**Hand-over after visit: drain survey contractor**

They survey drains and process pipes from access chambers with a two-person crew and a van. Pipes of 203 mm bore are too tight for their present machines. They want a tracked, waterproof inspection crawler with its tether on a reel. We expect to build about 12 a year, to order.

What they need:

- It runs in straight pipe of 203 mm bore, wet or part-filled, with grit and some oil, at 0 to 40 °C.
- Its rigid length is no more than 550 mm with the tether connected, so it can be turned into the pipe from the chamber.
- Its longest run is 130 m from the chamber, at 0.2 m/s or better.
- The crew sees live pictures ahead and astern, with light for both, on a small screen at the surface.
- It works for three hours at an average draw of 22 W. There is no mains at the chamber.
- The crawler is sealed to IP67. The surface equipment gets splashed by the returning tether.
- A stuck crawler is hauled back by its tether with 200 N.
- It stops by itself within 1 s if the commands stop.
- The reel fits a van shelf space 650 mm wide, 400 mm deep and 360 mm high. One person carries it full, by one hand.
- The whole set weighs no more than 23 kg.
- Tracks wear. Their own workshop must be able to replace them with hand tools.

The maker is a small special-machines shop. It has machining, sheet metal, welding, printing, coating and electronics assembly, and regular suppliers for castings, plastic and rubber mouldings, springs, gears, optics, cable and standard drive parts.

# The design

**Two tracks in a round bore**

The bore decides the cross-section, so I start there. In a round pipe the tracks stand on their outer edges. With belts 51 mm wide, centred 26.5 mm either side of the middle, those edges are at ±52 mm. In a 101.5 mm radius the pipe's centre is then √(101.5² − 52²) = 87.2 mm above the belts' feet. Everything else must lie inside that circle.

The belts are only 2 mm apart, which leaves no room for plates on both sides of each wheel. Each track therefore hangs on one 6 mm outer plate of 6061, with its wheels on stub axles. The plate's lower corner, 59 mm out and 10 mm up, is 97.1 mm from the pipe's centre. That leaves 4.4 mm, the tightest place on the crawler.

The motors could go in the hull. Their shafts would then pierce its wall, and they would take the battery's space. I put each one lengthwise inside its belt, in its own sealed case milled from 6061. The hull above, 124 mm wide, stays free for electronics.

The pipe wall also pushes the tracks inward. The wall's normal leans 31°, so half of a 53 N crawler gives 26 × tan 31° = 16 N a side, acting at the belt's foot. An aluminium tie between the two motor cases makes one beam of both tracks and keeps that load from bending the hull's hanging tabs.

**Pull, grip and the weight of the tether**

The tether weighs 6.1 kg for 152 m, so 130 m weighs 51 N. At a friction of 0.5 it drags 26 N. The reel's 0.3 N m of drag adds 3 N, since only the innermost turns, at 98 mm radius, are then left on the drum.

Each motor gives 0.7 N m at 80 rpm on 24 V. A chain between two sprockets of 21 teeth, less seal and chain losses, leaves 0.65 N m at the drive wheel. The belt's pitch radius is 12 × 19 / 2π = 36.3 mm, so two belts pull 36 N. On 22.2 V the wheel turns at 74 rpm, and at 228 mm a turn that is 0.28 m/s. With 17 teeth on the motor the belts would pull 44 N, which they can't grip, and the speed would fall below 0.2 m/s under about 19.5 V, near the end of the pack's charge.

I considered putting the wheel straight on the gearbox shaft. Belt tension would then load the gearbox. With the chain, each wheel runs on two 6801 bearings on a stainless axle, and the gearbox sees only chain pull.

Grip is the closer limit. I estimate the crawler at 5.4 kg. The wedge effect raises 53 N to 62 N on the belts, and at 0.5 that holds 31 N against the 29 N needed.

The belts are moulded endless in neoprene, because of the oil, with two polyester tapes on the pitch line against stretch. The wheels are acetal, turned and then milled. At 48 a year no wheel mould is needed.

**Power at the far end**

Sending 22 V down the tether fails. A pair of 0.2 mm² cores 152 m long has about 27 Ω, and 1 A would lose more than the whole supply voltage. The crawler carries its own pack: 22.2 V × 3 Ah = 67 Wh, or three hours at 22 W.

The tether's four pairs carry commands, two video channels and ground. The controller shorts both motors half a second after the last command. There is no separate brake.

**Keeping water out**

Milling the hull from solid would start with about 10 kg of aluminium (392 × 124 × 78 mm). For 12 a year I weld it from laser-cut 5052: a bent 2 mm belly, 3 mm sides and a 6 mm rim. Threads in the rim are cut after welding.

The 3 mm lid closes on soft neoprene, squeezed from 3 to 2.3 mm by 16 screws. They are tightened to an even gap, not to a torque. Bonded seals sit under the heads, because the rim's threads open into the hull.

The two window ports are turned and fitted from outside, so water presses them home. A step seats on the wall and sets the O-ring's squeeze. Camera mounts are printed in nylon and carry no sealing load.

Sockets, switch and vent have flats in matching holes, so they cannot turn with their nuts. Each motor cable leaves the tail, runs under a welded guard and enters its track plate through a potted penetrator.

For a 200 N haul, the 6 mm tow eye has 2 × 5.5 × 6 = 66 mm² beside its hole, which is 3 MPa. The tether is rated at 400 N. A mesh grip and shackle take the pull, and the plug's cable stays slack.

**The reel at the chamber**

Five layers of 44 turns at a mean radius of 111 mm hold 153 m on a 190 mm core between flanges 290 mm apart. The flanges are milled polyethylene and the core is a sawn tube, clamped by three tie rods. The frame is one bent 3 mm sheet with slots open at the top, so the finished drum drops in.

A motor on the reel would need more battery. A hand crank is enough: 29 N at the 128 mm outer radius is 3.7 N m, or 37 N on a 100 mm crank. The crank is not for freeing a stuck crawler. That 200 N would need 256 N at the grip, so the crew hauls on the tether itself.

A sprung pad on one flange's rim keeps the drum from running on. An eight-way slip ring feeds video and serial adapters in a gasketed side box, and one USB lead goes to a tablet. The returning tether splashes that too, and a plain tablet has no splash rating. I chose a rugged one, rated IPX4 or better with its lead plugged in, at a higher price.

The full reel is carried by a steel arm of 20 × 8 mm. Its top is 356 mm up, which leaves 54 mm for fingers over a full drum. At 326 mm there would be 24 mm, where a hand needs about 50, and the 14 kg reel could be dropped. At 140 N, the foot's drilled section sees 140 × 140 mm over 171 mm³, or 115 MPa, about half of yield.

**Assembly, and changing a belt**

The hull is welded, leak-tested and coated, then fitted with sockets, ports and tray. Each track is built on its plate and the two are joined by the tie. The pair is raised between the hull's tabs and held by eight screws. The lid goes on last.

An endless belt must clear 4.5 mm teeth on both wheels, which asks for about π × 4.5 = 14 mm of idler travel. There are 8 mm before the idler reaches the motor case. So wheels and belt go on and come off together. The workshop unplugs the motor cables and cuts their ties, takes the tracks off the hull, parts them at the tie, opens the chain and undoes two axle bolts.

**Against the brief**

- 203 mm bore: met, with 4.4 mm at the plate's edge. A displaced pipe joint could catch there, so the contractor must be asked how large a step his pipes have.
- Grit, some oil, 0 to 40 °C: to be tested. The washers under the cable penetrators are nitrile, like the O-rings, because oil swells EPDM.
- Rigid length 550 mm: met, 474 mm with the plug on.
- 130 m run: the tether is long enough at 152 m. Pull at the far end is to be tested, since grip has only about 2 N to spare. The 29 N also leaves out the tether's rub where it bends into the pipe. That must be added first, and the crawler ballasted if grip falls short.
- 0.2 m/s: met by calculation, with 0.28 m/s at the pack's nominal 22.2 V. An almost empty pack of 18 V would give 80 × 18/24 = 60 rpm, or 0.23 m/s, but a loaded motor loses more speed than that. The figure at 18 V has to be taken from the motor's curve.
- Pictures and light both ways: met, with two cameras and four lamps.
- Three hours at 22 W: missed. A new, warm pack lasts that long with nothing spare, and an aged or cold pack will fall short. It must be built from six 21700 cells of 5 Ah, for 22.2 V × 5 Ah = 111 Wh. Side by side they take at least 6 × 21 = 126 mm, but the tray's stops are 113 mm apart and the controller board is close behind. The tray, the stops and the board's place have to be worked out again. The model below doesn't have this yet, and it must be there before release. If age and cold each take a fifth, 71 Wh is left for the 66 Wh needed, so an aged pack is still to be run cold. The tablet runs on its own battery and also feeds the adapters, so its three hours are to be tested.
- IP67: to be tested under water.
- Splashed surface equipment: met for the tablet by its rating, IPX4 or better with its lead plugged in. The reel's box is to be tested, and the tablet and its lead with it.
- 200 N haul: met at the eye, with 3 MPa where welded 5052 yields at about 65, and at the shackle (1 kN), mesh grip (600 N) and tether (400 N). The welds are to be pull-tested.
- Stop within 1 s: set to 0.5 s, to be tested.
- Reel 650 × 400 × 360 mm: met, at 581 × 363 × 356 mm with the drag screw backed off.
- One-hand carry: met for strength, and for room with 54 mm where a hand needs about 50. That is with the tether's plug to one side, as drawn. Under the arm it leaves 31 mm, so the drum must be turned clear and locked before lifting. The hold is to be tested, with gloves too.
- 23 kg: the specification carries 18.0 kg and my tally of pieces is nearer 20 kg. Both pass, and weighing will settle it.
- Belt change by hand tools: met, but the tracks must come off.

One more limit: the crawler displaces an estimated 4.5 litres and has no ballast, so wholly under water it has little grip. It isn't for flooded pipes. Part-filled ones aren't shown yet: each litre displaced costs 9.8 / cos 31° × 0.5 = 5.7 N of grip, though a tether lying in water also drags less. Grip has to be worked out against water depth, and ballast sized to suit, before release.

design.py (build123d, millimetres) builds the pieces and their assembly, and ends with product, the parts list, where each made piece names the folder of its shop programs. Its other words: bodies: what moves as one, the first standing still; joins: how the copies of a body hold; joints: a tree, each at 0 in the pose drawn; holds_by: the pair that keeps a setting, or hand, or load; stops: copies that meet at the end of a range; couples: gears, screws, belts and cables; rolls: how it runs on the floor; springs: their two ends; cables: drawn only; order: each copy with the way it comes from, and how far; show: about six seconds of the product at work; comes_out: pulls right out; along: threaded on before the wire is fixed; beside: lies by the product; yearly: how many are made in a year; spec: the ratings, loads, sizes and flows of such a product; drives: what moves each axis. Part 1 of 4:

FILE: design.py
"""Tracked waterproof pipe inspection crawler, with its tether reel and tablet.

x runs across the crawler (+x is its left side), y from nose to tail, z up.
"""
import math

from build123d import *


SIDES = (1, -1)  # left, right
LOW = (Align.CENTER, Align.CENTER, Align.MIN)
HIGH = (Align.CENTER, Align.CENTER, Align.MAX)
PITCH = {3: 0.5, 4: 0.7, 5: 0.8, 6: 1.0, 8: 1.25, 10: 1.5}  # ISO metric coarse
CLEAR = {3: 3.4, 4: 4.5, 5: 5.5, 6: 6.6, 8: 9.0}
SINK_D, SINK_ANGLE = 9.0, 90  # ISO 10642 M4
LEAD_IN = 0.5
PLATE_T, SHEET_T = 3, 2  # the sheet is bent to an inside radius of one thickness, the plate of the guards to two
RUBBER_T, RUBBER_SET = 1.5, 1.2  # neoprene sheet, free and squeezed

# Hull
HULL_W, HULL_L = 124, 392
SUMP_Z, FLOOR_Z, DECK_Z = 62, 88, 140
SUMP_Y = 329
RIM_T, RIM_W, RIM_R, HATCH_R = 6, 15, 3, 6
EDGE_R = 2  # the dressed corner welds are cut as a roundover
WALL_Z = DECK_Z - RIM_T
INNER_X = HULL_W / 2 - PLATE_T
MID_Y = HULL_L / 2
TAB_Y, TAB_Z, TAB_ROOT, TAB_TIP = (61, 250), 50, 41, 19
TAB_SCREWS = [(y, z) for y in TAB_Y for z in (55, 65)]
BELLY_PATH = [(0, WALL_Z), (0, FLOOR_Z), (SUMP_Y, FLOOR_Z), (SUMP_Y, SUMP_Z), (HULL_L, SUMP_Z), (HULL_L, WALL_Z)]
BOSS_D, BOSS_H, BOSS_TAP, BOSS_DRILL = 10, 10, 7.5, 8.6  # blind, so that no hole opens the hull
EYE_T, EYE_Y, EYE_FOOT, EYE_DROP, EYE_R, EYE_D = 6, 402, (358, 386), 11, 10, 9  # tow eye
SHACKLE_D, SHACKLE_W, SHACKLE_L = 5, 10, 18

# Tail fittings (x, z)
GLAND_D, GLAND_PITCH = 12, 1.5  # M12 x 1.5
OUTLET_X, OUTLET_Z, OUTLET_D, OUTLET_L = 33, 121, 12, 14  # the motors' connectors, M12 x 1 to IEC 61076-2-101
ELBOW_GAP, ELBOW_Y, ELBOW_L = 3.5, 416, 27
SOCKET_Z, SWITCH_X, CHARGE_X = 79, -32, 32
SOCKET_D, SWITCH_D, CHARGE_D = 16, 16, 12
VENT_AT, VENT_D = (30, 360), 12
COUPLER_D, COUPLER_PITCH, COUPLER_L, SOCKET_NOSE = 16, 0.75, 8, 12  # the tether's plug and socket couple by M16 x 0.75 to IEC 61076-2-106
CONTACT_D, CONTACT_KEY, CONTACT_PLAY = 11, 1.5, 0.2  # the keyed bore that takes the plug's contact carrier
PANEL_PLAY, PANEL_FLATS = 0.3, 1.5  # each fitting is so much narrower over two flats, which key it in its hole
PANEL_FLANGE, PANEL_FLANGE_T = 7, 2.5  # their flanges are so much wider than the thread, and seat on the wall
PANEL_CORD, PANEL_GROOVE, PANEL_GROOVE_D = 1.5, (1, 5), 1.15  # each flange's O-ring, and its groove's two diameters over the thread's
SEALING_T, SEALING_SET = 1, 0.8  # rubber washers under the penetrators, free and squeezed
BONDED_T, BONDED_SET = 1.25, 1  # bonded seals under screw heads: the rubber lip, and the steel ring that takes the load
OUTLET_OUT, ELBOW_H = OUTLET_L - SHEET_T, ELBOW_Y - HULL_L - ELBOW_GAP

# Cable guards
GUARD_W, GUARD_R, GUARD_Z = 16, 6, 131
GUARD_Y, GUARD_ENDS = (83, 388), (43, 78)
GUARD_PATH = [(GUARD_Y[1], GUARD_ENDS[1]), (GUARD_Y[1], GUARD_Z), (GUARD_Y[0], GUARD_Z), (GUARD_Y[0], GUARD_ENDS[0])]
TIE_Y, TIE_Z = [102 + 90 * k for k in range(4)], (113, 59)
TIE_W, TIE_T, NOTCH_W, NOTCH_D = 2.5, 0.8, 4, 2
MOTOR_CABLE_D = 5

# Lid and lamps
LID_W, LID_L, LID_R = 116, 384, 3
LID_GASKET_T, LID_GASKET_SET = 3, 2.3  # soft neoprene sheet, 40 Shore A: free, and with the lid drawn down to an even gap
LID_Z = DECK_Z + LID_GASKET_SET
LID_TOP = LID_Z + PLATE_T
LID_SCREW_X, LID_SCREW_PITCH = 52, 62
LID_SCREWS = [(x, k * LID_SCREW_PITCH) for x in (LID_SCREW_X, -LID_SCREW_X) for k in range(-3, 4)] + [(0, k * LID_SCREW_PITCH) for k in (-3, 3)]
LAMP_FRONT = 175  # from the middle of the lid to the lenses
LAMP_W, LAMP_L, LAMP_EAR_L, LAMP_EAR_H, LAMP_R = 47, 23, 12, 13, 2
LED_X, LED_Z, LED_D, LED_L, LED_WALL, LED_BEZEL = 7.5, 9, 12, 12, 1.5, 1.5
LED_BORE_L = 19
LAMP_SCREW_X, LAMP_SCREW_Y = 19, 17
LAMP_WIRE_D, LAMP_WIRE_Y, LAMP_WIRE_H = 7, LAMP_SCREW_Y, 11
LAMP_NOSE, LAMP_H = LED_X + LED_D / 2 + LED_WALL, LED_Z + LED_D / 2 + LED_WALL
LID_LAMP_SCREWS = [(x * LAMP_SCREW_X, s * (LAMP_FRONT - LAMP_SCREW_Y)) for s in (-1, 1) for x in SIDES]

# Windows and cameras
PORT_Z, PORT_D, PORT_FLANGE_T, GLASS_D, GLASS_T = 113, 31, 1.5, 24, 1.5
PORT_STEP_D, PORT_STEP, PORT_CORD = 27, 1.15, 1.5  # O-ring 27 x 1.5
BARREL_D, BARREL_PITCH, BARREL_L, BARREL_BORE, BARREL_NUT = 25, 1, 9, 17, (29, 3)  # M25 x 1
NECK_D, NECK_Z = 22, 20
MOUNT_W, MOUNT_Z, MOUNT_SCREW_Z, MOUNT_POST_D, MOUNT_POST_Z = 36, 21, 16.5, 6, 25
INSERT_D, INSERT_L = 4, 5  # M3 heat-set insert
CAMERA_W, CAMERA_HOLES, PCB_T = 32, 28, 1.6  # 32 mm board camera, M12 x 0.5 lens
BALUN, BALUN_AT = (40, 14, 14), [(40, FLOOR_Z), (345, SUMP_Z)]

# Tray, battery and board
TRAY_W, TRAY_Y = 86, (50, 322)
TRAY_Z = FLOOR_Z + SHEET_T + BOSS_H
BATTERY, BATTERY_Y = (69, 112, 20), 124  # six 18650 cells side by side
STOP_W, STOP_H, STOP_FOOT, STOP_PLAY, STOP_SCREW = 80, 12, 17, 0.5, (34, 68)
TRAY_SCREWS = [(x * STOP_SCREW[0], BATTERY_Y + y * STOP_SCREW[1]) for x in SIDES for y in SIDES] + [(0, TRAY_Y[1] - 6)]
BATTERY_Z = TRAY_Z + SHEET_T + RUBBER_T
STRAP_Y, STRAP_W, STRAP_T, STRAP_SLOT = (BATTERY_Y - 30, BATTERY_Y + 30), 16, 1.2, 3
BOARD_W, BOARD_L, BOARD_R, BOARD_Y, BOARD_HOLE = 80, 110, 3, 254, 3.2
STANDOFF_D, STANDOFF_H = 4.2, 8  # M3 self-clinching standoff
BOARD_Z = TRAY_Z + STANDOFF_H
BOARD_HOLES = [(x * (BOARD_W / 2 - 5), y * (BOARD_L / 2 - 5)) for x in SIDES for y in SIDES]
TRAY_WINDOWS = [(BATTERY_Y, 40, 80), (BOARD_Y, 52, 84)]
HEADERS = {  # the middle of each keyed socket on the board
    "battery": (-21.5, -48), "charge": (-8, -48), "switch": (-34, -34), "front camera": (6, -49), "front lamp": (21, -49),
    "left motor": (33, 20), "right motor": (-33, 20), "tether": (0, 49), "rear camera": (-21.5, 49), "rear lamp": (21, 49)}

# Tracks
BELT_W, BELT_PITCH, WHEEL_TEETH, BELT_SPAN = 51, 19, 12, 13
WHEEL_R, CARCASS_T, TREAD_H, BELT_HOLE_D = 34.5, 3, 2.5, 10
PLY_W, PLY_T, PLY_R = 18, 0.6, WHEEL_TEETH * BELT_PITCH / math.tau  # woven tapes on the pitch line, one each side of the holes
BELT_GIVE = 0.5  # how far the idler goes forward as the belt is drawn tight
GROOVE_W, GROOVE_DRAFT, CHEVRON_FLAT, CHEVRON_SWEEP = 2.5, 18, 14, 10  # the width is taken where the flanks would meet the inner face
AXLE_Z = WHEEL_R + CARCASS_T + TREAD_H
WHEELBASE = BELT_SPAN * BELT_PITCH
IDLER_Y = 34
DRIVE_Y = IDLER_Y + WHEELBASE
TRACK_X = 26.5
TRACK_PLATE_T, TRACK_PLATE_R, TRACK_PLATE_Y = 6, 30, 38
PLATE_X = INNER_X - TRACK_PLATE_T
SLOT_Y, AXLE_HOLE = (27, 50), CLEAR[6]
AXLE_SLOTS = [SLOT_Y, (DRIVE_Y - 1, DRIVE_Y + 2.8)]  # the chain is taken up by the second, under its washer
KEY_W, KEY_H, KEYWAY_W, KEYWAY_D, KEYWAY_RUN = 10, 1.8, 10.4, 2, 9  # two flats keep each axle from turning with its bolt
ENTRY_Y, ENTRY_HEAD, ENTRY_L = 96, (15, 4), 8  # the motor cable's penetrator

# Wheels and axles
BEARING_ID, BEARING_OD, BEARING_W, BEARING_RING = 12, 21, 5, 14.9  # 6801
RIM_IN, RIM_OUT = 15, 24.5  # the rim clears the chain inboard, and outboard carries the belt's edge, which bears in a round pipe
WHEEL_RIM_T, HUB_D, HUB_W, WEB_T, WHEEL_BORE = 3, 35, 37, 6, 18.5
SEAT_D, SEAT_L = BEARING_OD - 0.1, 4  # each bearing stands 1 proud, as the sprocket's pilot
TOOTH_R, TOOTH_W, TOOTH_ROOT, TOOTH_TIP, TOOTH_FILLET = 39, 8, 4.4, 2.6, 2.2
WEB_HOLES, WEB_HOLE_D, WEB_HOLE_R = 6, 10, 24.5
SPROCKET_SCREWS, SPROCKET_SCREW_R, SPROCKET_TAP, SPROCKET_HOLE = 3, 14, 9, 3.2
BEARING_OUT = HUB_W / 2 - SEAT_L + BEARING_W
AXLE_SHOULDER = PLATE_X - TRACK_X - BEARING_OUT
AXLE_D, AXLE_L, AXLE_FLANGE_D, AXLE_FLANGE_T, AXLE_COLLAR_D, AXLE_TAP = BEARING_ID - 0.02, 49, 20, 6, 14.5, 12
CLIP_D, CLIP_T, CLIP_GROOVE = 11.5, 1, 1.1  # DIN 471, 12 x 1
CLIP_AT = AXLE_SHOULDER + 2 * BEARING_OUT + 0.2

# Chain drive
CHAIN_PITCH, ROLLER_D, CHAIN_INNER, LINK_H, LINK_T = 6.35, 3.3, 3.2, 5.8, 0.8  # ANSI 25
SPROCKET_TEETH, SPROCKET_D, PINION_TEETH, PINION_D, SPROCKET_T = 21, 45.5, 21, 45.5, 2.5
CHAIN_LINKS, CHAIN_CENTRES = 42, 66.52  # 0.15 short of taut
CHAIN_X = TRACK_X - HUB_W / 2 - SPROCKET_T / 2
MOTOR_Y = DRIVE_Y - CHAIN_CENTRES
MOTOR_D, MOTOR_L, MOTOR_HOLES, MOTOR_PILOT = 32, 104, 21, 12
MOTOR_SOCKET, MOTOR_SOCKET_Z = (14, 5, 4), 24  # keyed, six poles
SHAFT_D, SHAFT_FLAT, SHAFT_END = 6, 2.5, 51
PINION_HUB_D, PINION_HUB_L, PINION_SCREW_Z, PINION_BORE = 16, 5.3, 3.4, SHAFT_D + 0.02
MOTOR_BORE_D, MOTOR_BORE_L, SCREW_RING_SEAT = 6, 3, 0.75  # O-ring 4 x 1 round each motor screw

# Motor case
CASE_Y, CASE_SCREW_PITCH, CASE_SCREW_Z, CASE_TAP = 160, 78, 24.5, 8
CASE_SCREWS = [(k * CASE_SCREW_PITCH, s * CASE_SCREW_Z) for k in (-1, 1) for s in SIDES]
CROSS_SCREWS = [(0, s * CASE_SCREW_Z) for s in SIDES]  # the middle pair goes on through the case into the cross tie
ROOM_L, ROOM_H, ROOM_D, ROOM_R = 149, 34, 32.4, 6.5
CASE_WALL, CASE_D, EAR_W, EAR_Z, EAR_R, EAR_FILLET = 4.5, 35.5, 10, 28.5, 1.5, 5.3
MID_EAR_W, STRIP_SCREW_OFF = 24, 7  # the strip's middle screw stands beside that pair
CROSS_W, CROSS_T, CROSS_TAP = 2 * (PLATE_X - CASE_D), 12, 10
CORD_D, CORD_GROOVE_W, CORD_GROOVE_D = 1.5, 2, 1.15
SEAL_D, SEAL_W, SEAL_BOSS_D, SEAL_BOSS_Z = 16, 5, 23, 39  # radial shaft seal 6 x 16 x 5
STRIP_X, STRIP_L, STRIP_W, STRIP_T = 31.5, 172, 40, 4  # 2 clear of the belt, which meets it only over a step
STRIP_RAMP, STRIP_SINK, STRIP_TAP, STRIP_DRILL = 1.5, 0.5, 7.6, 8.7

# Reel: u along its axis, v to the back, from the floor under the middle of the drum
REEL_AT, REEL_ANGLE, REEL_Z = (-368, 289), 53, 166
FRAME_U, FRAME_V, FRAME_SHOULDER, FRAME_H, FRAME_TOP_V, FRAME_R = 192, 170, 120, 200, 92, 8
FRAME_SLOT = 30
FLANGE_D, FLANGE_T, DRUM_W, FLANGE_EDGE = 312, 22, 290, 1.5
SPOKES, SPOKE_W, POCKET_R, POCKET_D, POCKET_CORNER = 6, 24, (44, 128), 15, 9
CORE_D, CORE_T, CORE_GROOVE = 190, 2, 3
EXIT_R, EXIT_ANGLE, EXIT_D, EXIT_RECESS_D, EXIT_WALL = 112, 80, 22, 26, 3  # the tether's inner plug passes here, and a grommet closes it
P_CLIP_ANGLE, P_CLIP_R, P_CLIP_REACH, P_CLIP_W, P_CLIP_T, LONG_PILOT_L = 120, 103, 10.5, 12, 1, 18
JACK_R, JACK_ANGLE, JACK_HOLE_D, JACK_BACK = 80, 210, 14, 10  # the drum's socket, M12 x 1 to IEC 61076-2-101
JACK_EAR_W, JACK_EAR_T, JACK_HOLES, JACK_PILOT = 16, 3, 24, 2.2
HUB_PLATE_D, HUB_PLATE_SCREW_R = 136, 56
TIE_RODS, TIE_ROD_R, TIE_ROD_L = 3, 86, 358
CLEAT_R, CLEAT, CLEAT_HOLES, CLEAT_PILOT, CLEAT_PILOT_L = 141, (46, 16, 6), 30, 3.2, 15
DRUM_ANGLE, CRANK_ANGLE = 60, 30
FLANGE_U = DRUM_W / 2 + FLANGE_T
BACK_U = FRAME_U + SHEET_T  # the box's back lies on the left upright
HUB_U, UNIT_U = {1: FLANGE_U, -1: FLANGE_U + SHEET_T}, {1: FRAME_U, -1: BACK_U}
REEL_HUB_D, REEL_HUB_T, REEL_HUB_SCREW_R, SPIGOT_D, SPIGOT_L = 66, 5, 25, 28, 10
JOURNAL_D, JOURNAL_END, WIRE_BORE = 20, 218, 8
COUPLING, COUPLING_SEAT_D, COUPLING_SEAT_L = (7, 11, 20), 10.5, 8  # silicone tube: it turns the slip ring's rotor and takes up run-out
UNIT_L, UNIT_D, UNIT_T, UNIT_H, UNIT_HOLES, UNIT_HOLE_D, UNIT_RING_D, UNIT_RING_L = 90, 55, 8, 15, 71, 10, 28, 22  # flange bearing unit 004
CRANK_U, CRANK_T, CRANK_R, CRANK_BOSS_R, CRANK_END_R, SQUARE = 227, 8, 100, 16, 12, 14
SQUARE_HOLE = SQUARE + 0.5  # with room for the crank's coat
BRAKE_ANGLE, BRAKE_W, BRAKE_Z, BRAKE_SCREW_Z, BRAKE_TAP = -35, 25, (2, 42), (10, 34), 11  # z out from the right flange's rim
BRAKE_BORE, BRAKE_BORE_Z, PAD_D, PAD_L, STEM_D, STEM_L = 12, 28, 11.8, 10, 6, 12
SPRING_WIRE, SPRING_D, SPRING_COILS, SPRING_FREE, SPRING_L = 0.8, 8, 8, 24, 16  # 10 N on the pad, 0.3 N m on the drum
THUMB_D, THUMB_L, THUMB_HEAD = 10, 25, (36, 8)  # DIN 653
GRIP_L, GRIP_D, GRIP_BAND, GRIP_NUT_T = 61, (15, 22), 16, 4
GRIP_PIN_D, GRIP_PIN_L, GRIP_PIN_THREAD, GRIP_PIN_HEAD = 10, 50, (8, 13), (16, 7)  # shoulder screw ISO 7379
TETHER_D, COIL_R, COIL_LOW_TURNS, COIL_DIP = 6.5, 128, 16, (6, 16)
PLUG_U, PLUG_ANGLE, PLUG_D, PLUG_L = -36, 196, 23, 72
LAST_U, LAST_R = PLUG_U - 2 * TETHER_D, 125
SOCK_D, SOCK_ANGLE, SOCK_BACK, SOCK_WIRE = 8, 76, 22, 2  # the mesh grip, slid back along the last turn
SOCK_EYE = (150, 18)  # shackled and taut, it holds the grip 100 behind the plug's tail
BOX_W, BOX_H, BOX_D = 152, 200, 82
FOAM_W, FOAM_T, FOAM_SET = 5, 3, 2  # the box's gasket, free and squeezed
BOX_U = BACK_U + FOAM_SET + BOX_D
BOX_HOLE_D, BOX_HOLE_U, BOX_HOLE_Z = 3, 201, (99, 155)
PATCH_D, PATCH_T = 8, 0.3  # the box breathes through a membrane behind each hole
POST_D, POST_TAP, POST_BAR_D, POST_AT = 10, 9, 3, [(v, z) for v in (-60, 60) for z in (25, 180)]
RING_D, RING_L, RING_FLANGE_D, RING_FLANGE_T, RING_HOLE_R = 22, 26, 44.5, 2.4, 17.5  # 22 mm capsule slip ring
ROTOR_L, ROTOR_OUT = 22, 12.1
BRACKET_W, BRACKET_U, BRACKET_Z, BRACKET_SCREWS = 48, 235, (100, 132, 192), [(-14, 109), (14, 109)]
USB_HUB, USB_HUB_Z, USB_HUB_HOLES, USB_PITCH = (76, 26, 18), 30, 88, 25
STICK, USB_A, BOX_BALUN_V, BOX_BALUN_Z = (20, 54, 12), (12, 9, 4.5), 34, 126
LEAD_U, LEAD_Z, LEAD_D, GROMMET_HOLE = 208, 34, 4, 16  # the hole passes the USB plug
ARM_W, ARM_T, ARM_R, ARM_V, ARM_TOP, ARM_TIP_V, ARM_TIP_R = 20, 8, 10, 185, 356, -8, 3  # the reel is carried by it
ARM_FOOT_V, ARM_SCREW_V = 48, (60, 150)
TABLET, TABLET_R, SCREEN, TABLET_LENS_D = (214, 127, 10), 8, (172, 108, 1), 4
TABLET_U, TABLET_LEAN = -129, 31
TABLET_KEYS, TABLET_KEY_W, TABLET_KEY_H = [(-56, 16), (-24, 9)], 3, 0.8  # on its upper edge: place and length
USB_AT, USB_ANGLE = (-152, -271), -8


def polar(r, angle):
    return r * math.cos(math.radians(angle)), r * math.sin(math.radians(angle))


def outline(corners, plane=Plane.XY):
    """A closed sketch through (x, y) or (x, y, corner radius)."""
    area = sum(a[0] * b[1] - b[0] * a[1] for a, b in zip(corners, corners[1:] + corners[:1]))
    with BuildSketch() as sketch:
        Polygon(*[c[:2] for c in (corners if area > 0 else corners[::-1])], align=None)
        for x, y, *radius in corners:
            if radius and radius[0]:
                fillet(sketch.vertices().sort_by_distance((x, y, 0))[0], radius[0])
    return plane * sketch.sketch


def folded(path, t, r):
    """Corners of a sheet bent at right angles; the metal lies to the left of the path."""
    ways = [Vector(b[0] - a[0], b[1] - a[1]).normalized() for a, b in zip(path, path[1:])]
    near, far = [], []
    for (x, y), a, b in zip(path, ways[:1] + ways, ways + ways[-1:]):
        turn = round(a.cross(b).Z)
        way = a + b if turn else a
        near.append((x, y, {1: r + t, -1: r, 0: 0}[turn]))
        far.append((x - way.Y * t, y + way.X * t, {1: r, -1: r + t, 0: 0}[turn]))
    return near + far[::-1]


def turned(corners):
    """Revolves (radius, z) about the z axis."""
    revolve(outline(corners, Plane.XZ), Axis.Z)


def drill_depth(d, thread):
    return thread + 3 * PITCH[d]


def tapped(d, thread):
    """Blind tapped holes at the current locations."""
    Hole(d / 2, thread)
    Hole((d - PITCH[d]) / 2, drill_depth(d, thread))


def facing(origin, way, x_dir=None):
    return Plane(origin, x_dir=x_dir, z_dir=way).location


# Hull


def make_hull_side(side=1):
    corner = 2 * SHEET_T
    tabs = [c for y in TAB_Y for c in ((y - TAB_ROOT / 2, FLOOR_Z, 1.5), (y - TAB_TIP / 2, TAB_Z, 3), (y + TAB_TIP / 2, TAB_Z, 3), (y + TAB_ROOT / 2, FLOOR_Z, 1.5))]
    with BuildPart() as part:
        extrude(outline([(0, WALL_Z), (0, FLOOR_Z, corner), *tabs, (SUMP_Y, FLOOR_Z, SHEET_T), (SUMP_Y, SUMP_Z, corner), (HULL_L, SUMP_Z, corner), (HULL_L, WALL_Z)]), PLATE_T)
        extrude(outline([(0, -1), (HULL_L, -1), (HULL_L, PLATE_T, EDGE_R), (0, PLATE_T, EDGE_R)], Plane.XZ), -DECK_Z, mode=Mode.INTERSECT)
        with Locations(*TAB_SCREWS):
            Hole(CLEAR[5] / 2)
        if side < 0:
            mirror(about=Plane.YZ, mode=Mode.REPLACE)
    return part.part


def make_left_hull_side():
    return make_hull_side(1)


def make_right_hull_side():
    return make_hull_side(-1)


TAIL_HOLES = [(OUTLET_X, OUTLET_Z, OUTLET_D), (-OUTLET_X, OUTLET_Z, OUTLET_D), (0, SOCKET_Z, SOCKET_D), (SWITCH_X, SOCKET_Z, SWITCH_D), (CHARGE_X, SOCKET_Z, CHARGE_D)]


def keyed(d, play=0):
    """The section of a panel fitting's thread, or with play that of its hole. The flats lie along x."""
    with BuildSketch() as sketch:
        Circle((d + play) / 2)
        Rectangle(2 * d, d - PANEL_FLATS + play, mode=Mode.INTERSECT)
    return sketch.sketch


def make_hull_belly():
    with BuildPart() as part:
        extrude(outline(folded(BELLY_PATH, SHEET_T, SHEET_T), Plane.YZ), INNER_X, both=True)
        with Locations(facing((0, 0, PORT_Z), (0, -1, 0)), facing((0, HULL_L, PORT_Z), (0, 1, 0))):
            Hole((BARREL_D + PANEL_PLAY) / 2, SHEET_T)
        for x, z, d in TAIL_HOLES:
            extrude(facing((x, HULL_L, z), (0, 1, 0), (1, 0, 0)) * keyed(d, PANEL_PLAY), -SHEET_T, mode=Mode.SUBTRACT)
        extrude(Pos(*VENT_AT, SUMP_Z) * keyed(VENT_D, PANEL_PLAY), SHEET_T, mode=Mode.SUBTRACT)
    return part.part


def make_hull_rim():
    with BuildPart() as part:
        with BuildSketch():
            RectangleRounded(HULL_W, HULL_L, RIM_R)
        extrude(amount=RIM_T)
        fillet(part.edges().group_by(Axis.Z)[-1], EDGE_R)
        with BuildSketch():
            RectangleRounded(HULL_W - 2 * RIM_W, HULL_L - 2 * RIM_W, HATCH_R)
        extrude(amount=RIM_T, mode=Mode.SUBTRACT)
        with Locations(*LID_SCREWS):
            Hole(5 / 2)
    return part.part


def make_cable_guard(side=1):
    with BuildPart() as part:
        extrude(outline(folded(GUARD_PATH, PLATE_T, GUARD_R), Plane.YZ), GUARD_W)
        with Locations(*[(0, y, GUARD_Z) for y in TIE_Y]):
            Box(2 * NOTCH_D, NOTCH_W, 2 * PLATE_T, mode=Mode.SUBTRACT)
        with Locations(*[(0, GUARD_Y[0], z) for z in TIE_Z]):
            Box(2 * NOTCH_D, 2 * PLATE_T, NOTCH_W, mode=Mode.SUBTRACT)
        if side < 0:
            mirror(about=Plane.YZ, mode=Mode.REPLACE)
    return part.part


def make_left_cable_guard():
    return make_cable_guard(1)


def make_right_cable_guard():
    return make_cable_guard(-1)


def make_weld_boss():
    with BuildPart() as part:
        Cylinder(BOSS_D / 2, BOSS_H, align=LOW)
        with Locations((0, 0, BOSS_H)):
            Hole(4 / 2, BOSS_TAP)
            Hole((4 - PITCH[4]) / 2, BOSS_DRILL)
    return part.part


def make_tow_eye():
    centre = SUMP_Z - EYE_DROP
    with BuildPart() as part:
        with BuildSketch():
            add(outline([(EYE_FOOT[0], SUMP_Z), (EYE_FOOT[1], SUMP_Z), (EYE_Y, centre + EYE_R), (EYE_Y, centre - EYE_R), (EYE_FOOT[0] + EYE_DROP, centre - EYE_R, EYE_R)]))
            with Locations((EYE_Y, centre)):
                Circle(EYE_R)
                Circle(EYE_D / 2, mode=Mode.SUBTRACT)
        extrude(amount=EYE_T)
    return part.part


SHACKLE_LEG = (SHACKLE_W + SHACKLE_D) / 2
SHACKLE_END = SHACKLE_LEG + SHACKLE_D / 2 + 0.5


def make_shackle():
    """It hangs from its pin, which lies on the x axis."""
    drop = SHACKLE_D / 2 + SHACKLE_L - SHACKLE_W / 2
    with BuildPart() as part:
        with BuildLine(Plane.XZ) as path:
            Line((-SHACKLE_LEG, 0), (-SHACKLE_LEG, -drop))
            ThreePointArc((-SHACKLE_LEG, -drop), (0, -drop - SHACKLE_LEG), (SHACKLE_LEG, -drop))
            Line((SHACKLE_LEG, -drop), (SHACKLE_LEG, 0))
        with BuildSketch():
            with Locations((-SHACKLE_LEG, 0)):
                Circle(SHACKLE_D / 2)
        sweep(path=path.wire())
        for s, bore in ((1, SHACKLE_D + 0.2), (-1, SHACKLE_D)):
            with Locations(facing((s * SHACKLE_END, 0, 0), (s, 0, 0))):
                Cylinder(SHACKLE_D, SHACKLE_D + 1, align=HIGH)
                Hole(bore / 2, SHACKLE_D + 1)
    return part.part


def make_shackle_pin():
    with BuildPart() as part:
        Cylinder(SHACKLE_D / 2, 2 * SHACKLE_END, align=HIGH)
        Cylinder(0.8 * SHACKLE_D, 2, align=LOW)
        Box(1.4 * SHACKLE_D, SHACKLE_D / 2, 2 * SHACKLE_D, align=LOW)
    return part.part


def make_motor_plug():
    """z = 0 is the mouth of its coupling nut; the cable leaves along +x."""
    with BuildPart() as part:
        turned([(0, 0), (7.5, 0), (7.5, 11), (6.5, 11), (6.5, ELBOW_H + 6.5, 2), (0, ELBOW_H + 6.5)])
        with Locations(facing((0, 0, ELBOW_H), (1, 0, 0))):
            Cone(5.5, 4, ELBOW_L, align=LOW)
        Hole(OUTLET_D / 2, OUTLET_OUT - ELBOW_GAP)
    return part.part


# Lid and lamps


def make_lid():
    with BuildPart() as part:
        with BuildSketch():
            RectangleRounded(LID_W, LID_L, LID_R)
        extrude(amount=PLATE_T)
        with Locations(*LID_SCREWS):
            Hole(CLEAR[5] / 2)
        with Locations(*LID_LAMP_SCREWS):
            Hole(3 / 2)
        with Locations(*[(0, s * (LAMP_FRONT - LAMP_WIRE_Y)) for s in SIDES]):
            Hole(LAMP_WIRE_D / 2)
    return part.part


def make_lid_gasket():
    with BuildPart() as part:
        with BuildSketch():
            RectangleRounded(LID_W, LID_L, LID_R)
            RectangleRounded(HULL_W - 2 * RIM_W, HULL_L - 2 * RIM_W, HATCH_R, mode=Mode.SUBTRACT)
            with Locations(*LID_SCREWS):
                Circle(5.2 / 2, mode=Mode.SUBTRACT)
        extrude(amount=LID_GASKET_T)
    return part.part


def lamp_plan():
    """From above: the sides slant out from the lenses to the ears."""
    half = [(LAMP_NOSE, 0), (LAMP_W / 2, LAMP_L - LAMP_EAR_L, LAMP_R), (LAMP_W / 2, LAMP_L, 1)]
    return outline(half + [(-x, *rest) for x, *rest in half[::-1]])


def make_lamp_block():
    """The lenses look along -y from y = 0."""
    with BuildPart() as part:
        extrude(lamp_plan(), LAMP_EAR_H)
        extrude(outline([(-LAMP_NOSE, 0), (LAMP_NOSE, 0), (LAMP_NOSE, LAMP_H, LAMP_R), (-LAMP_NOSE, LAMP_H, LAMP_R)], Plane.XZ), -LAMP_L)
        with Locations(*[facing((s * LED_X, 0, LED_Z), (0, -1, 0)) for s in SIDES]):
            Hole(LED_D / 2, LED_BORE_L)
        with Locations(*[(s * LAMP_SCREW_X, LAMP_SCREW_Y) for s in SIDES]):
            Hole(CLEAR[3] / 2)
        with Locations(facing((0, LAMP_WIRE_Y, 0), (0, 0, -1))):
            Hole(LAMP_WIRE_D / 2, LAMP_WIRE_H)
        with Locations((0, LAMP_WIRE_Y, LAMP_WIRE_H)):
            Cone(LAMP_WIRE_D / 2, 0, 0.3 * LAMP_WIRE_D, align=LOW, mode=Mode.SUBTRACT)  # the drill's point
    return part.part


def make_lamp_gasket():
    """Centred on the screws, so that they squeeze it evenly."""
    with BuildPart() as part:
        with BuildSketch():
            with Locations((0, LAMP_SCREW_Y)):
                RectangleRounded(LAMP_W, LAMP_EAR_L, 1)
        extrude(amount=RUBBER_T)
        with Locations(*[(s * LAMP_SCREW_X, LAMP_SCREW_Y) for s in SIDES]):
            Hole(3.2 / 2)
        with Locations((0, LAMP_WIRE_Y)):
            Hole(LAMP_WIRE_D / 2)
    return part.part


def make_wire_grommet():
    r, top = LAMP_WIRE_D / 2 + 0.1, PLATE_T + RUBBER_SET + LED_Z - 4
    with BuildPart() as part:
        turned([(2, -1.5), (r + 1.5, -1.5), (r + 1.5, 0), (r, 0), (r, top - 1), (r - 0.6, top), (2, top)])
    return part.part


def make_led():
    with BuildPart() as part:
        r = LED_D / 2 - 0.05
        turned([(0, -LED_L), (r, -LED_L), (r, 2, 0.8), (r - LED_BEZEL, 2), (r - LED_BEZEL, 1), (r - LED_BEZEL - 0.3, 1), (r - LED_BEZEL - 1, 1.8, 2), (0, 1.8)])
    return part.part


# Windows and cameras: z = 0 is the inside of the wall, +z goes into the hull

PORT_FACE = -SHEET_T - PORT_STEP - PORT_FLANGE_T
GLASS_Z = PORT_FACE + GLASS_T + 0.1
PORT_OUTSIDE = [(NECK_D / 2 - LEAD_IN, NECK_Z), (NECK_D / 2, NECK_Z - LEAD_IN), (NECK_D / 2, BARREL_L), (BARREL_D / 2 - LEAD_IN, BARREL_L), (BARREL_D / 2, BARREL_L - LEAD_IN),
                (BARREL_D / 2, -SHEET_T), (PORT_STEP_D / 2, -SHEET_T), (PORT_STEP_D / 2, -SHEET_T - PORT_STEP), (PORT_D / 2, -SHEET_T - PORT_STEP)]
PORT_EDGE = [(PORT_D / 2 - LEAD_IN, PORT_FACE), (PORT_D / 2, PORT_FACE + LEAD_IN)]
PORT_RECESS = [(GLASS_D / 2 + 0.15, PORT_FACE), (GLASS_D / 2 + 0.15, GLASS_Z), (BARREL_BORE / 2, GLASS_Z)]
MOUNT_BORE = NECK_D + 0.4


def make_window_port():
    """Fitted from outside, so that water presses it home; its step seats on the wall and sets the O-ring's squeeze."""
    with BuildPart() as part:
        turned([(BARREL_BORE / 2, NECK_Z), *PORT_OUTSIDE, *PORT_EDGE[::-1], *PORT_RECESS])
    return part.part


def make_window():
    with BuildPart() as part:
        Cylinder(GLASS_D / 2, GLASS_T, align=HIGH)
    return part.part


def make_camera_mount():
    """It slips over the port's neck, and is levelled and locked from above (-y)."""
    with BuildPart() as part:
        with BuildSketch(Plane.XY.offset(BARREL_L)):
            RectangleRounded(MOUNT_W, MOUNT_W, 3)
        extrude(amount=MOUNT_Z - BARREL_L)
        with Locations((0, 0, MOUNT_Z)), GridLocations(CAMERA_HOLES, CAMERA_HOLES, 2, 2):
            Cylinder(MOUNT_POST_D / 2, MOUNT_POST_Z - MOUNT_Z, align=LOW)
        Hole(MOUNT_BORE / 2)
        with Locations(facing((0, -MOUNT_W / 2, MOUNT_SCREW_Z), (0, -1, 0))):
            CounterBoreHole(CLEAR[3] / 2, INSERT_D / 2, INSERT_L, MOUNT_W / 2)
        with Locations((0, 0, MOUNT_POST_Z)), GridLocations(CAMERA_HOLES, CAMERA_HOLES, 2, 2):
            Hole(1.7 / 2, 7)
    return part.part


def make_camera():
    with BuildPart() as part:
        Box(CAMERA_W, CAMERA_W, PCB_T, align=LOW)
        Box(16, 16, 3.5, align=HIGH)
        Cylinder(7, 22, align=HIGH)
        with Locations((0, 0, PCB_T)):
            Box(10, 5, 4, align=LOW)
        with GridLocations(CAMERA_HOLES, CAMERA_HOLES, 2, 2):
            Hole(2.4 / 2)
    return part.part


def make_balun():
    with BuildPart() as part:
        Box(*BALUN, align=LOW)
        fillet(part.edges().filter_by(Axis.X).group_by(Axis.Z)[-1], 2)
    return part.part


# Tray, battery and board

def make_tray():
    with BuildPart() as part:
        with BuildSketch():
            with Locations((0, sum(TRAY_Y) / 2)):
                RectangleRounded(TRAY_W, TRAY_Y[1] - TRAY_Y[0], 5)
            for y, width, length in TRAY_WINDOWS:
                with Locations((0, y)):
                    RectangleRounded(width, length, 8, mode=Mode.SUBTRACT)
            with Locations(*[(s * (BATTERY[0] + STRAP_T) / 2, y) for s in SIDES for y in STRAP_Y]):
                SlotCenterToCenter(STRAP_W, STRAP_SLOT, rotation=90, mode=Mode.SUBTRACT)
        extrude(amount=SHEET_T)
        with Locations(*TRAY_SCREWS):
            Hole(CLEAR[4] / 2)
        with Locations(*[(x, BOARD_Y + y) for x, y in BOARD_HOLES]):
            Hole(STANDOFF_D / 2)
    return part.part


STOP_Y = BATTERY[1] / 2 + STOP_PLAY
STOP_PATH = [(STOP_Y, STOP_H), (STOP_Y, 0), (STOP_Y + STOP_FOOT, 0)]


def make_battery_stop():
    """y = 0 is the middle of the battery."""
    with BuildPart() as part:
        extrude(outline(folded(STOP_PATH, SHEET_T, SHEET_T), Plane.YZ), STOP_W / 2, both=True)
        with Locations(*[(s * STOP_SCREW[0], STOP_SCREW[1]) for s in SIDES]):
            Hole(CLEAR[4] / 2)
    return part.part


def make_battery_pad():
    with BuildPart() as part:
        with BuildSketch():
            RectangleRounded(BATTERY[0] - STRAP_SLOT, BATTERY[1] - STRAP_SLOT, 3)
        extrude(amount=RUBBER_T)
    return part.part


def make_battery():
    with BuildPart() as part:
        Box(*BATTERY, align=LOW)
        fillet(part.edges().filter_by(Axis.Y), 2)
    return part.part


def make_battery_strap():
    height = BATTERY_Z + BATTERY[2] - TRAY_Z
    with BuildPart() as part:
        with BuildSketch(Plane.XZ):
            with Locations((0, height / 2)):
                RectangleRounded(BATTERY[0] + 2 * STRAP_T, height + 2 * STRAP_T, 0.2 + STRAP_T)
                RectangleRounded(BATTERY[0], height, 0.2, mode=Mode.SUBTRACT)
        extrude(amount=STRAP_W / 2, both=True)
    return part.part


def make_controller_board():
    with BuildPart() as part:
        with BuildSketch():
            RectangleRounded(BOARD_W, BOARD_L, BOARD_R)
            with Locations(*BOARD_HOLES):
                Circle(BOARD_HOLE / 2, mode=Mode.SUBTRACT)
        extrude(amount=PCB_T)
    return part.part


# Track units: in each piece x runs along the crawler and z outward


def make_track_plate(side=1):
    """z = 0 is the inner face, y = 0 the line of the axles."""
    with BuildPart() as part:
        with BuildSketch():
            with Locations(((TRACK_PLATE_Y + DRIVE_Y) / 2, 0)):
                SlotCenterToCenter(DRIVE_Y - TRACK_PLATE_Y, 2 * TRACK_PLATE_R)
            for start, end in AXLE_SLOTS:
                with Locations(((start + end) / 2, 0)):
                    SlotCenterToCenter(end - start, AXLE_HOLE, mode=Mode.SUBTRACT)
        extrude(amount=TRACK_PLATE_T)
        with BuildSketch():
            for start, end in AXLE_SLOTS:
                with Locations(((start + end) / 2, 0)):
                    SlotCenterToCenter(end - start + 2 * KEYWAY_RUN, KEYWAY_W)
        extrude(amount=KEYWAY_D, mode=Mode.SUBTRACT)
        with Locations((ENTRY_Y, 0)):
            Hole(GLAND_D / 2)
        with Locations(*[(y, z - AXLE_Z) for y, z in TAB_SCREWS]):
            Hole(5 / 2)
        with Locations(*[(CASE_Y + x, y, TRACK_PLATE_T) for x, y in CASE_SCREWS + CROSS_SCREWS]):
            CounterSinkHole(CLEAR[4] / 2, SINK_D / 2, counter_sink_angle=SINK_ANGLE)
        with Locations((MOTOR_Y, 0, TRACK_PLATE_T)), GridLocations(MOTOR_HOLES, MOTOR_HOLES, 2, 2):
            CounterBoreHole(CLEAR[3] / 2, MOTOR_BORE_D / 2, MOTOR_BORE_L)
        with Locations((MOTOR_Y, 0)), GridLocations(MOTOR_HOLES, MOTOR_HOLES, 2, 2):
            Hole(MOTOR_BORE_D / 2, SCREW_RING_SEAT)
        if side < 0:
            mirror(about=Plane.YZ, mode=Mode.REPLACE)
    return part.part


def make_left_track_plate():
    return make_track_plate(1)


def make_right_track_plate():
    return make_track_plate(-1)


def case_corners():
    end, wall, ear = ROOM_L / 2 + CASE_WALL, ROOM_H / 2 + CASE_WALL, EAR_W / 2
    quarter = [(end, 10, 2 * EAR_FILLET), (CASE_SCREW_PITCH + ear, 20, 2 * EAR_FILLET), (CASE_SCREW_PITCH + ear, EAR_Z, EAR_R), (CASE_SCREW_PITCH - ear, EAR_Z, EAR_R),
               (CASE_SCREW_PITCH - ear, wall, EAR_FILLET), (MID_EAR_W / 2, wall, EAR_FILLET), (MID_EAR_W / 2, EAR_Z, EAR_R)]
    half = quarter + [(-x, y, r) for x, y, r in quarter[::-1]]
    return half + [(x, -y, r) for x, y, r in half[::-1]]


SHAFT_X = MOTOR_Y - CASE_Y
STRIP_SCREWS = [-CASE_SCREW_PITCH, STRIP_SCREW_OFF, CASE_SCREW_PITCH]
PILOT_BORE = MOTOR_PILOT + 0.2


def make_motor_case():
    """z = 0 is the face that seals on the track plate. Both edges are tapped, so one case serves either side."""
    with BuildPart() as part:
        extrude(outline(case_corners()), -CASE_D)
        with Locations((SHAFT_X, 0)):
            Cylinder(SEAL_BOSS_D / 2, SEAL_BOSS_Z, align=HIGH)
        with BuildSketch():
            RectangleRounded(ROOM_L, ROOM_H, ROOM_R)
        extrude(amount=-ROOM_D, mode=Mode.SUBTRACT)
        with BuildSketch():
            for grow, mode in ((CASE_WALL + CORD_GROOVE_W, Mode.ADD), (CASE_WALL - CORD_GROOVE_W, Mode.SUBTRACT)):
                RectangleRounded(ROOM_L + grow, ROOM_H + grow, ROOM_R + grow / 2, mode=mode)
        extrude(amount=-CORD_GROOVE_D, mode=Mode.SUBTRACT)
        with Locations(facing((SHAFT_X, 0, -SEAL_BOSS_Z), (0, 0, -1))):
            CounterBoreHole(PILOT_BORE / 2, SEAL_D / 2, SEAL_W)
            CounterSinkHole(PILOT_BORE / 2, SEAL_D / 2 + LEAD_IN, counter_sink_angle=90)
        with Locations(*CASE_SCREWS):
            tapped(4, CASE_TAP)
        with Locations(*CROSS_SCREWS):
            Hole(CLEAR[4] / 2)
        with Locations(*[facing((x, s * EAR_Z, STRIP_X - PLATE_X), (0, s, 0)) for x in STRIP_SCREWS for s in SIDES]):
            Hole(4 / 2, STRIP_TAP)
            Hole((4 - PITCH[4]) / 2, STRIP_DRILL)
    return part.part


def make_cross_tie():
    """Clamped between the two cases, it makes one beam of the track units, so that their load does not bend the hull's tabs. Its width is fitted to the welded hull."""
    with BuildPart() as part:
        Box(CROSS_T, 2 * EAR_Z, CROSS_W)
        with Locations(*[facing((x, y, s * CROSS_W / 2), (0, 0, s)) for x, y in CROSS_SCREWS for s in SIDES]):
            tapped(4, CROSS_TAP)
    return part.part


def make_case_ring():
    with BuildPart() as part:
        with BuildSketch(mode=Mode.PRIVATE) as groove:
            RectangleRounded(ROOM_L + CASE_WALL, ROOM_H + CASE_WALL, ROOM_R + CASE_WALL / 2)
        path = groove.wire()
        with BuildSketch(Plane(path @ 0, z_dir=path % 0)):
            Circle(CORD_D / 2)
        sweep(path=path)
    return part.part


def make_slide_strip():
    """z = 0 is the face toward the belt."""
    with BuildPart() as part:
        with BuildSketch():
            RectangleRounded(STRIP_L, STRIP_W, 4)
        extrude(amount=-STRIP_T)
        chamfer(part.edges().group_by(Axis.Z)[-1], STRIP_RAMP)
        with Locations(*[(x, 0) for x in STRIP_SCREWS]):
            CounterSinkHole(CLEAR[4] / 2, SINK_D / 2 + STRIP_SINK, counter_sink_angle=SINK_ANGLE)
    return part.part


AXLE_PROFILE = [(0, KEY_H), (AXLE_FLANGE_D / 2 - LEAD_IN, KEY_H), (AXLE_FLANGE_D / 2, KEY_H - LEAD_IN), (AXLE_FLANGE_D / 2, -AXLE_FLANGE_T), (AXLE_COLLAR_D / 2, -AXLE_FLANGE_T),
                (AXLE_COLLAR_D / 2, -AXLE_SHOULDER), (AXLE_D / 2, -AXLE_SHOULDER), (AXLE_D / 2, LEAD_IN - AXLE_L), (AXLE_D / 2 - LEAD_IN, -AXLE_L), (0, -AXLE_L)]


def make_stub_axle():
    """z = 0 is the face on the track plate; the key stands in the plate's keyway."""
    with BuildPart() as part:
        turned(AXLE_PROFILE)
        with BuildSketch(Plane.XY.offset(-CLIP_AT)):
            Circle(AXLE_D)
            Circle(CLIP_D / 2, mode=Mode.SUBTRACT)
        extrude(amount=-CLIP_GROOVE, mode=Mode.SUBTRACT)
        with BuildSketch():
            Circle(AXLE_FLANGE_D)
            Rectangle(2 * AXLE_FLANGE_D, KEY_W, mode=Mode.SUBTRACT)
        extrude(amount=KEY_H, mode=Mode.SUBTRACT)
        with Locations((0, 0, KEY_H)):
            tapped(6, AXLE_TAP)
    return part.part


def wheel_teeth():
    with BuildSketch() as teeth:
        Circle(WHEEL_R)
        with PolarLocations(0, WHEEL_TEETH):
            Polygon((WHEEL_R - 0.5, -TOOTH_ROOT / 2), (TOOTH_R + 0.5, -TOOTH_TIP / 2), (TOOTH_R + 0.5, TOOTH_TIP / 2), (WHEEL_R - 0.5, TOOTH_ROOT / 2), align=None)
        fillet([v for v in teeth.vertices() if abs(math.hypot(v.X, v.Y) - WHEEL_R) < 0.01], TOOTH_FILLET)
        Circle(TOOTH_R, mode=Mode.INTERSECT)
        Circle(WHEEL_R - WHEEL_RIM_T / 2, mode=Mode.SUBTRACT)
    return teeth.sketch


def make_track_wheel():
    """Drive wheel and idler alike; the sprocket goes on the -z face."""
    half = lambda rim: [(WHEEL_BORE / 2, HUB_W / 2 - SEAT_L), (SEAT_D / 2, HUB_W / 2 - SEAT_L), (SEAT_D / 2, HUB_W / 2 - LEAD_IN), (SEAT_D / 2 + LEAD_IN, HUB_W / 2), (HUB_D / 2, HUB_W / 2),
                        (HUB_D / 2, WEB_T / 2), (WHEEL_R - WHEEL_RIM_T, WEB_T / 2), (WHEEL_R - WHEEL_RIM_T, rim), (WHEEL_R - LEAD_IN, rim), (WHEEL_R, rim - LEAD_IN)]
    with BuildPart() as part:
        turned(half(RIM_OUT) + [(r, -z) for r, z in half(RIM_IN)[::-1]])
        extrude(wheel_teeth(), TOOTH_W / 2, both=True)
        with PolarLocations(WEB_HOLE_R, WEB_HOLES):
            Hole(WEB_HOLE_D / 2)  # lets grit out
        with Locations(facing((0, 0, -HUB_W / 2), (0, 0, -1), (1, 0, 0))), PolarLocations(SPROCKET_SCREW_R, SPROCKET_SCREWS):
            tapped(3, SPROCKET_TAP)
    return part.part


def pitch_radius(count):
    return CHAIN_PITCH / 2 / math.sin(math.pi / count)


def sprocket_teeth(count, outside):
    """A roller seat on +x and at each pitch from there."""
    seat, flank = ROLLER_D / 2 + 0.1, 32
    x, y = polar(seat, 90 + flank)
    reach = polar(5, flank)
    with BuildSketch() as teeth:
        Circle(outside / 2)
        with PolarLocations(pitch_radius(count), count):
            Circle(seat, mode=Mode.SUBTRACT)
            Polygon((x, -y), (x + reach[0], -y - reach[1]), (x + reach[0], y + reach[1]), (x, y), align=None, mode=Mode.SUBTRACT)
    return teeth.sketch


def make_wheel_sprocket():
    with BuildPart() as part:
        extrude(sprocket_teeth(SPROCKET_TEETH, SPROCKET_D), SPROCKET_T)
        Hole(BEARING_OD / 2 + 0.1)
        with PolarLocations(SPROCKET_SCREW_R, SPROCKET_SCREWS):
            Hole(SPROCKET_HOLE / 2)
    return part.part


def make_motor_sprocket():
    with BuildPart() as part:
        extrude(sprocket_teeth(PINION_TEETH, PINION_D), SPROCKET_T / 2, both=True)
        Cylinder(PINION_HUB_D / 2, SPROCKET_T / 2 + PINION_HUB_L, align=LOW)
        Hole(PINION_BORE / 2)
        with Locations(facing((-PINION_HUB_D / 2, 0, PINION_SCREW_Z), (-1, 0, 0))):
            Hole(4 / 2, PINION_HUB_D / 2)
    return part.part

def make_chain():
    """About the motor's shaft, toward the wheel at +x."""
    front, back = ([polar(pitch_radius(count), k * 360 / count) for k in range(count // 4 + 1)] for count in (PINION_TEETH, SPROCKET_TEETH))
    front, back = [(-x, y) for x, y in front], [(CHAIN_CENTRES + x, y) for x, y in back[::-1]]
    run = CHAIN_LINKS // 2 + 2 - len(front) - len(back)
    top = front + [tuple(a + (b - a) * k / run for a, b in zip(front[-1], back[0])) for k in range(1, run)] + back
    pins = top + [(x, -y) for x, y in top[-2:0:-1]]
    links = list(zip(pins, pins[1:] + pins[:1]))
    with BuildPart() as part:
        for layer in (0, 1):
            with BuildSketch(Plane.XY.offset(CHAIN_INNER / 2 + layer * LINK_T)):
                for a, b in links[layer::2]:
                    SlotCenterPoint(((a[0] + b[0]) / 2, (a[1] + b[1]) / 2), b, LINK_H - layer * LINK_T)
            extrude(amount=LINK_T)
        mirror(about=Plane.XY)
        with Locations(*pins):
            Cylinder(ROLLER_D / 2, CHAIN_INNER + 4 * LINK_T)
    return part.part


def make_gear_motor():
    """z = 0 is the mounting face of the right-angle head."""
    with BuildPart() as part:
        with BuildSketch():
            RectangleRounded(MOTOR_D, MOTOR_D, 3)
        extrude(amount=-MOTOR_D)
        Cylinder(MOTOR_PILOT / 2, MOTOR_D + 1.8, align=HIGH)
        chamfer(part.edges().group_by(Axis.Z)[0], 0.3)
        with Locations(facing((0, 0, -MOTOR_D / 2), (-1, 0, 0))):
            for d, length in ((31.6, 50), (30.6, 92), (29, MOTOR_L)):  # planetary stages, motor, encoder
                Cylinder(d / 2, length, align=LOW)
        with Locations(facing((-MOTOR_L, 0, -MOTOR_SOCKET_Z), (-1, 0, 0), (0, 1, 0))):
            Box(*MOTOR_SOCKET, align=LOW)
        with Locations((0, 0, -MOTOR_D)):
            Hole(SHAFT_D / 2 + 0.05, 8)
        with GridLocations(MOTOR_HOLES, MOTOR_HOLES, 2, 2):
            Hole(3 / 2, 7)
    return part.part


def make_motor_shaft():
    with BuildPart() as part:
        with Locations((0, 0, -SHAFT_END)):
            Cylinder(SHAFT_D / 2, SHAFT_END - MOTOR_D + 7.9, align=LOW)
        chamfer(part.edges().group_by(Axis.Z)[0], 0.4)
        with Locations((SHAFT_FLAT + 1, 0, -SHAFT_END)):
            Box(2, SHAFT_D, 11, align=LOW, mode=Mode.SUBTRACT)
    return part.part


def make_shaft_seal():
    lip, rim = SHAFT_D / 2 - 0.15, SEAL_D / 2 + 0.1  # sold oversize for an H8 bore
    with BuildPart() as part:
        turned([(rim, 0), (rim, SEAL_W), (lip + 0.6, SEAL_W), (lip, SEAL_W - 0.6), (lip + 0.6, SEAL_W - 1.2), (lip + 0.6, 1.8), (lip, 1), (lip + 0.6, 0.2),
                (lip + 1.4, 0.2), (lip + 1.4, SEAL_W - 1.2), (rim - 1.2, SEAL_W - 1.2), (rim - 1.2, 0)])
    return part.part


def belt_stations(shift):
    """A plane at each pitch on the belt's inner face: z outward, x along the belt, y across."""
    straight = [(k + shift) * BELT_PITCH for k in range(BELT_SPAN)]
    angles = [90 - (k + shift) * 360 / WHEEL_TEETH for k in range(WHEEL_TEETH // 2)]
    half = [(s - WHEELBASE / 2, 0, 90) for s in straight] + [(WHEELBASE / 2, 0, a) for a in angles]
    return [facing(Vector(x, y) + Vector(polar(WHEEL_R, a)), Vector(polar(1, a)), Vector(polar(1, a - 90))) for x, y, a in half + [(-x, y, a + 180) for x, y, a in half]]


PLY_Z = (BELT_W - PLY_W) / 2


def make_belt_ply():
    with BuildPart() as part:
        with BuildSketch():
            SlotCenterToCenter(WHEELBASE, 2 * PLY_R + PLY_T)
            SlotCenterToCenter(WHEELBASE, 2 * PLY_R - PLY_T, mode=Mode.SUBTRACT)
        extrude(amount=PLY_W / 2, both=True)
    return part.part


def make_track_belt():
    ply = make_belt_ply()
    edge = BELT_W / 2 + 1
    spine = [(-CHEVRON_SWEEP, -edge), (0, -CHEVRON_FLAT / 2), (0, CHEVRON_FLAT / 2), (-CHEVRON_SWEEP, edge)]
    chevron = lambda width: [(x - width / 2, y) for x, y in spine] + [(x + width / 2, y) for x, y in spine[::-1]]
    deep = CARCASS_T + TREAD_H + 1
    with BuildPart() as groove:
        loft([outline(chevron(GROOVE_W)), outline(chevron(GROOVE_W + 2 * deep * math.tan(math.radians(GROOVE_DRAFT))), Plane.XY.offset(deep))], ruled=True)
    with BuildPart() as part:
        with BuildSketch():
            SlotCenterToCenter(WHEELBASE, 2 * AXLE_Z)
        extrude(amount=BELT_W / 2, both=True)
        with Locations(*belt_stations(0.5)):
            add(groove.part, mode=Mode.SUBTRACT)
        for r, mode in ((WHEEL_R + CARCASS_T, Mode.ADD), (WHEEL_R, Mode.SUBTRACT)):
            with BuildSketch():
                SlotCenterToCenter(WHEELBASE, 2 * r)
            extrude(amount=BELT_W / 2, both=True, mode=mode)
        with Locations(*belt_stations(0)):
            Hole(BELT_HOLE_D / 2, 2 * (CARCASS_T + TREAD_H))
        with Locations(*[(0, 0, s * PLY_Z) for s in SIDES]):
            add(ply, mode=Mode.SUBTRACT)
    return part.part


def make_cable_tie():
    """Round the guard (x across it, its outer face at y = 0) and the cable under its outer edge."""
    with BuildPart() as part:
        with BuildSketch():
            inner = outline([(NOTCH_D, 0), (NOTCH_D, -PLATE_T), (GUARD_W + MOTOR_CABLE_D / 2 + 0.3, -PLATE_T - MOTOR_CABLE_D - 2.2, 3), (GUARD_W + MOTOR_CABLE_D / 2 + 0.3, -PLATE_T), (GUARD_W, 0)])
            offset(inner, TIE_T)
            add(inner, mode=Mode.SUBTRACT)
            with Locations((GUARD_W / 2, -PLATE_T - 5)):
                Rectangle(4, 4, rotation=-23)
        extrude(amount=TIE_W / 2, both=True)
    return part.part


# Reel

FRAME_PATH = [(-FRAME_U, FRAME_H), (-FRAME_U, 0), (FRAME_U, 0), (FRAME_U, FRAME_H)]
UNIT_BOLTS = [(s * UNIT_HOLES / 2, REEL_Z) for s in SIDES]
BOX_SIDE_TAPS = BRACKET_SCREWS + [(s * USB_HUB_HOLES / 2, USB_HUB_Z) for s in SIDES]
BRAKE_SCREWS = [(v, REEL_Z + z) for v, z in (polar(FLANGE_D / 2 + out, BRAKE_ANGLE) for out in BRAKE_SCREW_Z)]
UPRIGHT = [(FRAME_V, FRAME_SHOULDER, FRAME_R), (FRAME_TOP_V, FRAME_H, FRAME_R), (FRAME_SLOT / 2, FRAME_H, 2), (FRAME_SLOT / 2, REEL_Z - FRAME_SLOT / 2, FRAME_SLOT / 2 - 1)]


def make_reel_frame():
    with BuildPart() as part:
        extrude(outline(folded(FRAME_PATH, PLATE_T, PLATE_T), Plane.XZ), FRAME_V, both=True)
        half = [(FRAME_V, 0), *UPRIGHT]
        extrude(outline(half + [(-v, *rest) for v, *rest in half[::-1]], Plane.YZ), FRAME_U, both=True, mode=Mode.INTERSECT)
        for places, d in (([(s, *p) for s in SIDES for p in UNIT_BOLTS], CLEAR[8]), ([(-1, *p) for p in POST_AT], 4), ([(-1, *p) for p in BOX_SIDE_TAPS], 3),
                          ([(1, *p) for p in BRAKE_SCREWS], CLEAR[5])):
            with Locations(*[facing((s * FRAME_U, v, z), (s, 0, 0)) for s, v, z in places]):
                Hole(d / 2, PLATE_T)
        with Locations(*[facing((0, v, 0), (0, 0, -1)) for v in ARM_SCREW_V]):
            CounterSinkHole(CLEAR[4] / 2, SINK_D / 2, PLATE_T, SINK_ANGLE)
    return part.part


ARM_PATH = [(ARM_FOOT_V, PLATE_T), (ARM_V, PLATE_T), (ARM_V, ARM_TOP), (ARM_TIP_V, ARM_TOP)]


def make_reel_arm():
    with BuildPart() as part:
        extrude(outline(folded(ARM_PATH, ARM_T, ARM_R), Plane.YZ), ARM_W / 2, both=True)
        fillet(part.edges().filter_by(Axis.Z).group_by(Axis.Y)[0], ARM_TIP_R)
        with Locations(*[(0, v, PLATE_T + ARM_T) for v in ARM_SCREW_V]):
            Hole(4 / 2, ARM_T)
    return part.part


BOX_LAP, BOX_NOTCH = SHEET_T - 0.2, 3 * SHEET_T  # the walls reach past their bends and meet corner to corner


def make_reel_box():
    """z = 0 is its outer face; it is open toward +z, and y is up."""
    with BuildPart() as part:  # its corners and their notches are welded shut and dressed; the weld metal is not drawn
        for across, along, plane in ((BOX_W, BOX_H, Plane.XZ), (BOX_H, BOX_W, Plane.YZ)):
            path = [(-across / 2, BOX_D), (-across / 2, 0), (across / 2, 0), (across / 2, BOX_D)]
            extrude(outline(folded(path, SHEET_T, SHEET_T), plane), along / 2 - 2 * SHEET_T, both=True)
            with BuildSketch(plane):
                with Locations((0, (BOX_D + BOX_NOTCH) / 2)), GridLocations(across - SHEET_T, 0, 2, 1):
                    Rectangle(SHEET_T, BOX_D - BOX_NOTCH)
            extrude(amount=along / 2 - 2 * SHEET_T + BOX_LAP, both=True)
        with Locations(*[(v, z - BOX_H / 2) for v, z in POST_AT]):
            Hole(CLEAR[4] / 2, SHEET_T)
        with BuildSketch(Plane.YZ.offset(-BOX_W / 2)):
            with Locations((LEAD_Z - BOX_H / 2, BOX_U - LEAD_U)):
                Circle(GROMMET_HOLE / 2)
            with Locations(*[(z - BOX_H / 2, BOX_U - BOX_HOLE_U) for z in BOX_HOLE_Z]):
                Circle(BOX_HOLE_D / 2)
        extrude(amount=SHEET_T, mode=Mode.SUBTRACT)
    return part.part


def make_box_back():
    """It closes the box, and with it the upright's slot; the sealed bearing covers its hole. y is up, from the floor."""
    with BuildPart() as part:
        with BuildSketch():
            with Locations((0, BOX_H / 2)):
                RectangleRounded(BOX_W, BOX_H, 1)
        extrude(amount=SHEET_T)
        for places, d in (([(0, REEL_Z)], FRAME_SLOT), (UNIT_BOLTS, CLEAR[8]), (POST_AT, CLEAR[4]), (BOX_SIDE_TAPS, CLEAR[3])):
            with Locations(*places):
                Hole(d / 2)
    return part.part


def make_box_gasket():
    with BuildPart() as part:
        with BuildSketch():
            RectangleRounded(BOX_W - 1, BOX_H - 1, 1)
            RectangleRounded(BOX_W - 2 * FOAM_W, BOX_H - 2 * FOAM_W, 2, mode=Mode.SUBTRACT)
        extrude(amount=FOAM_T)
    return part.part
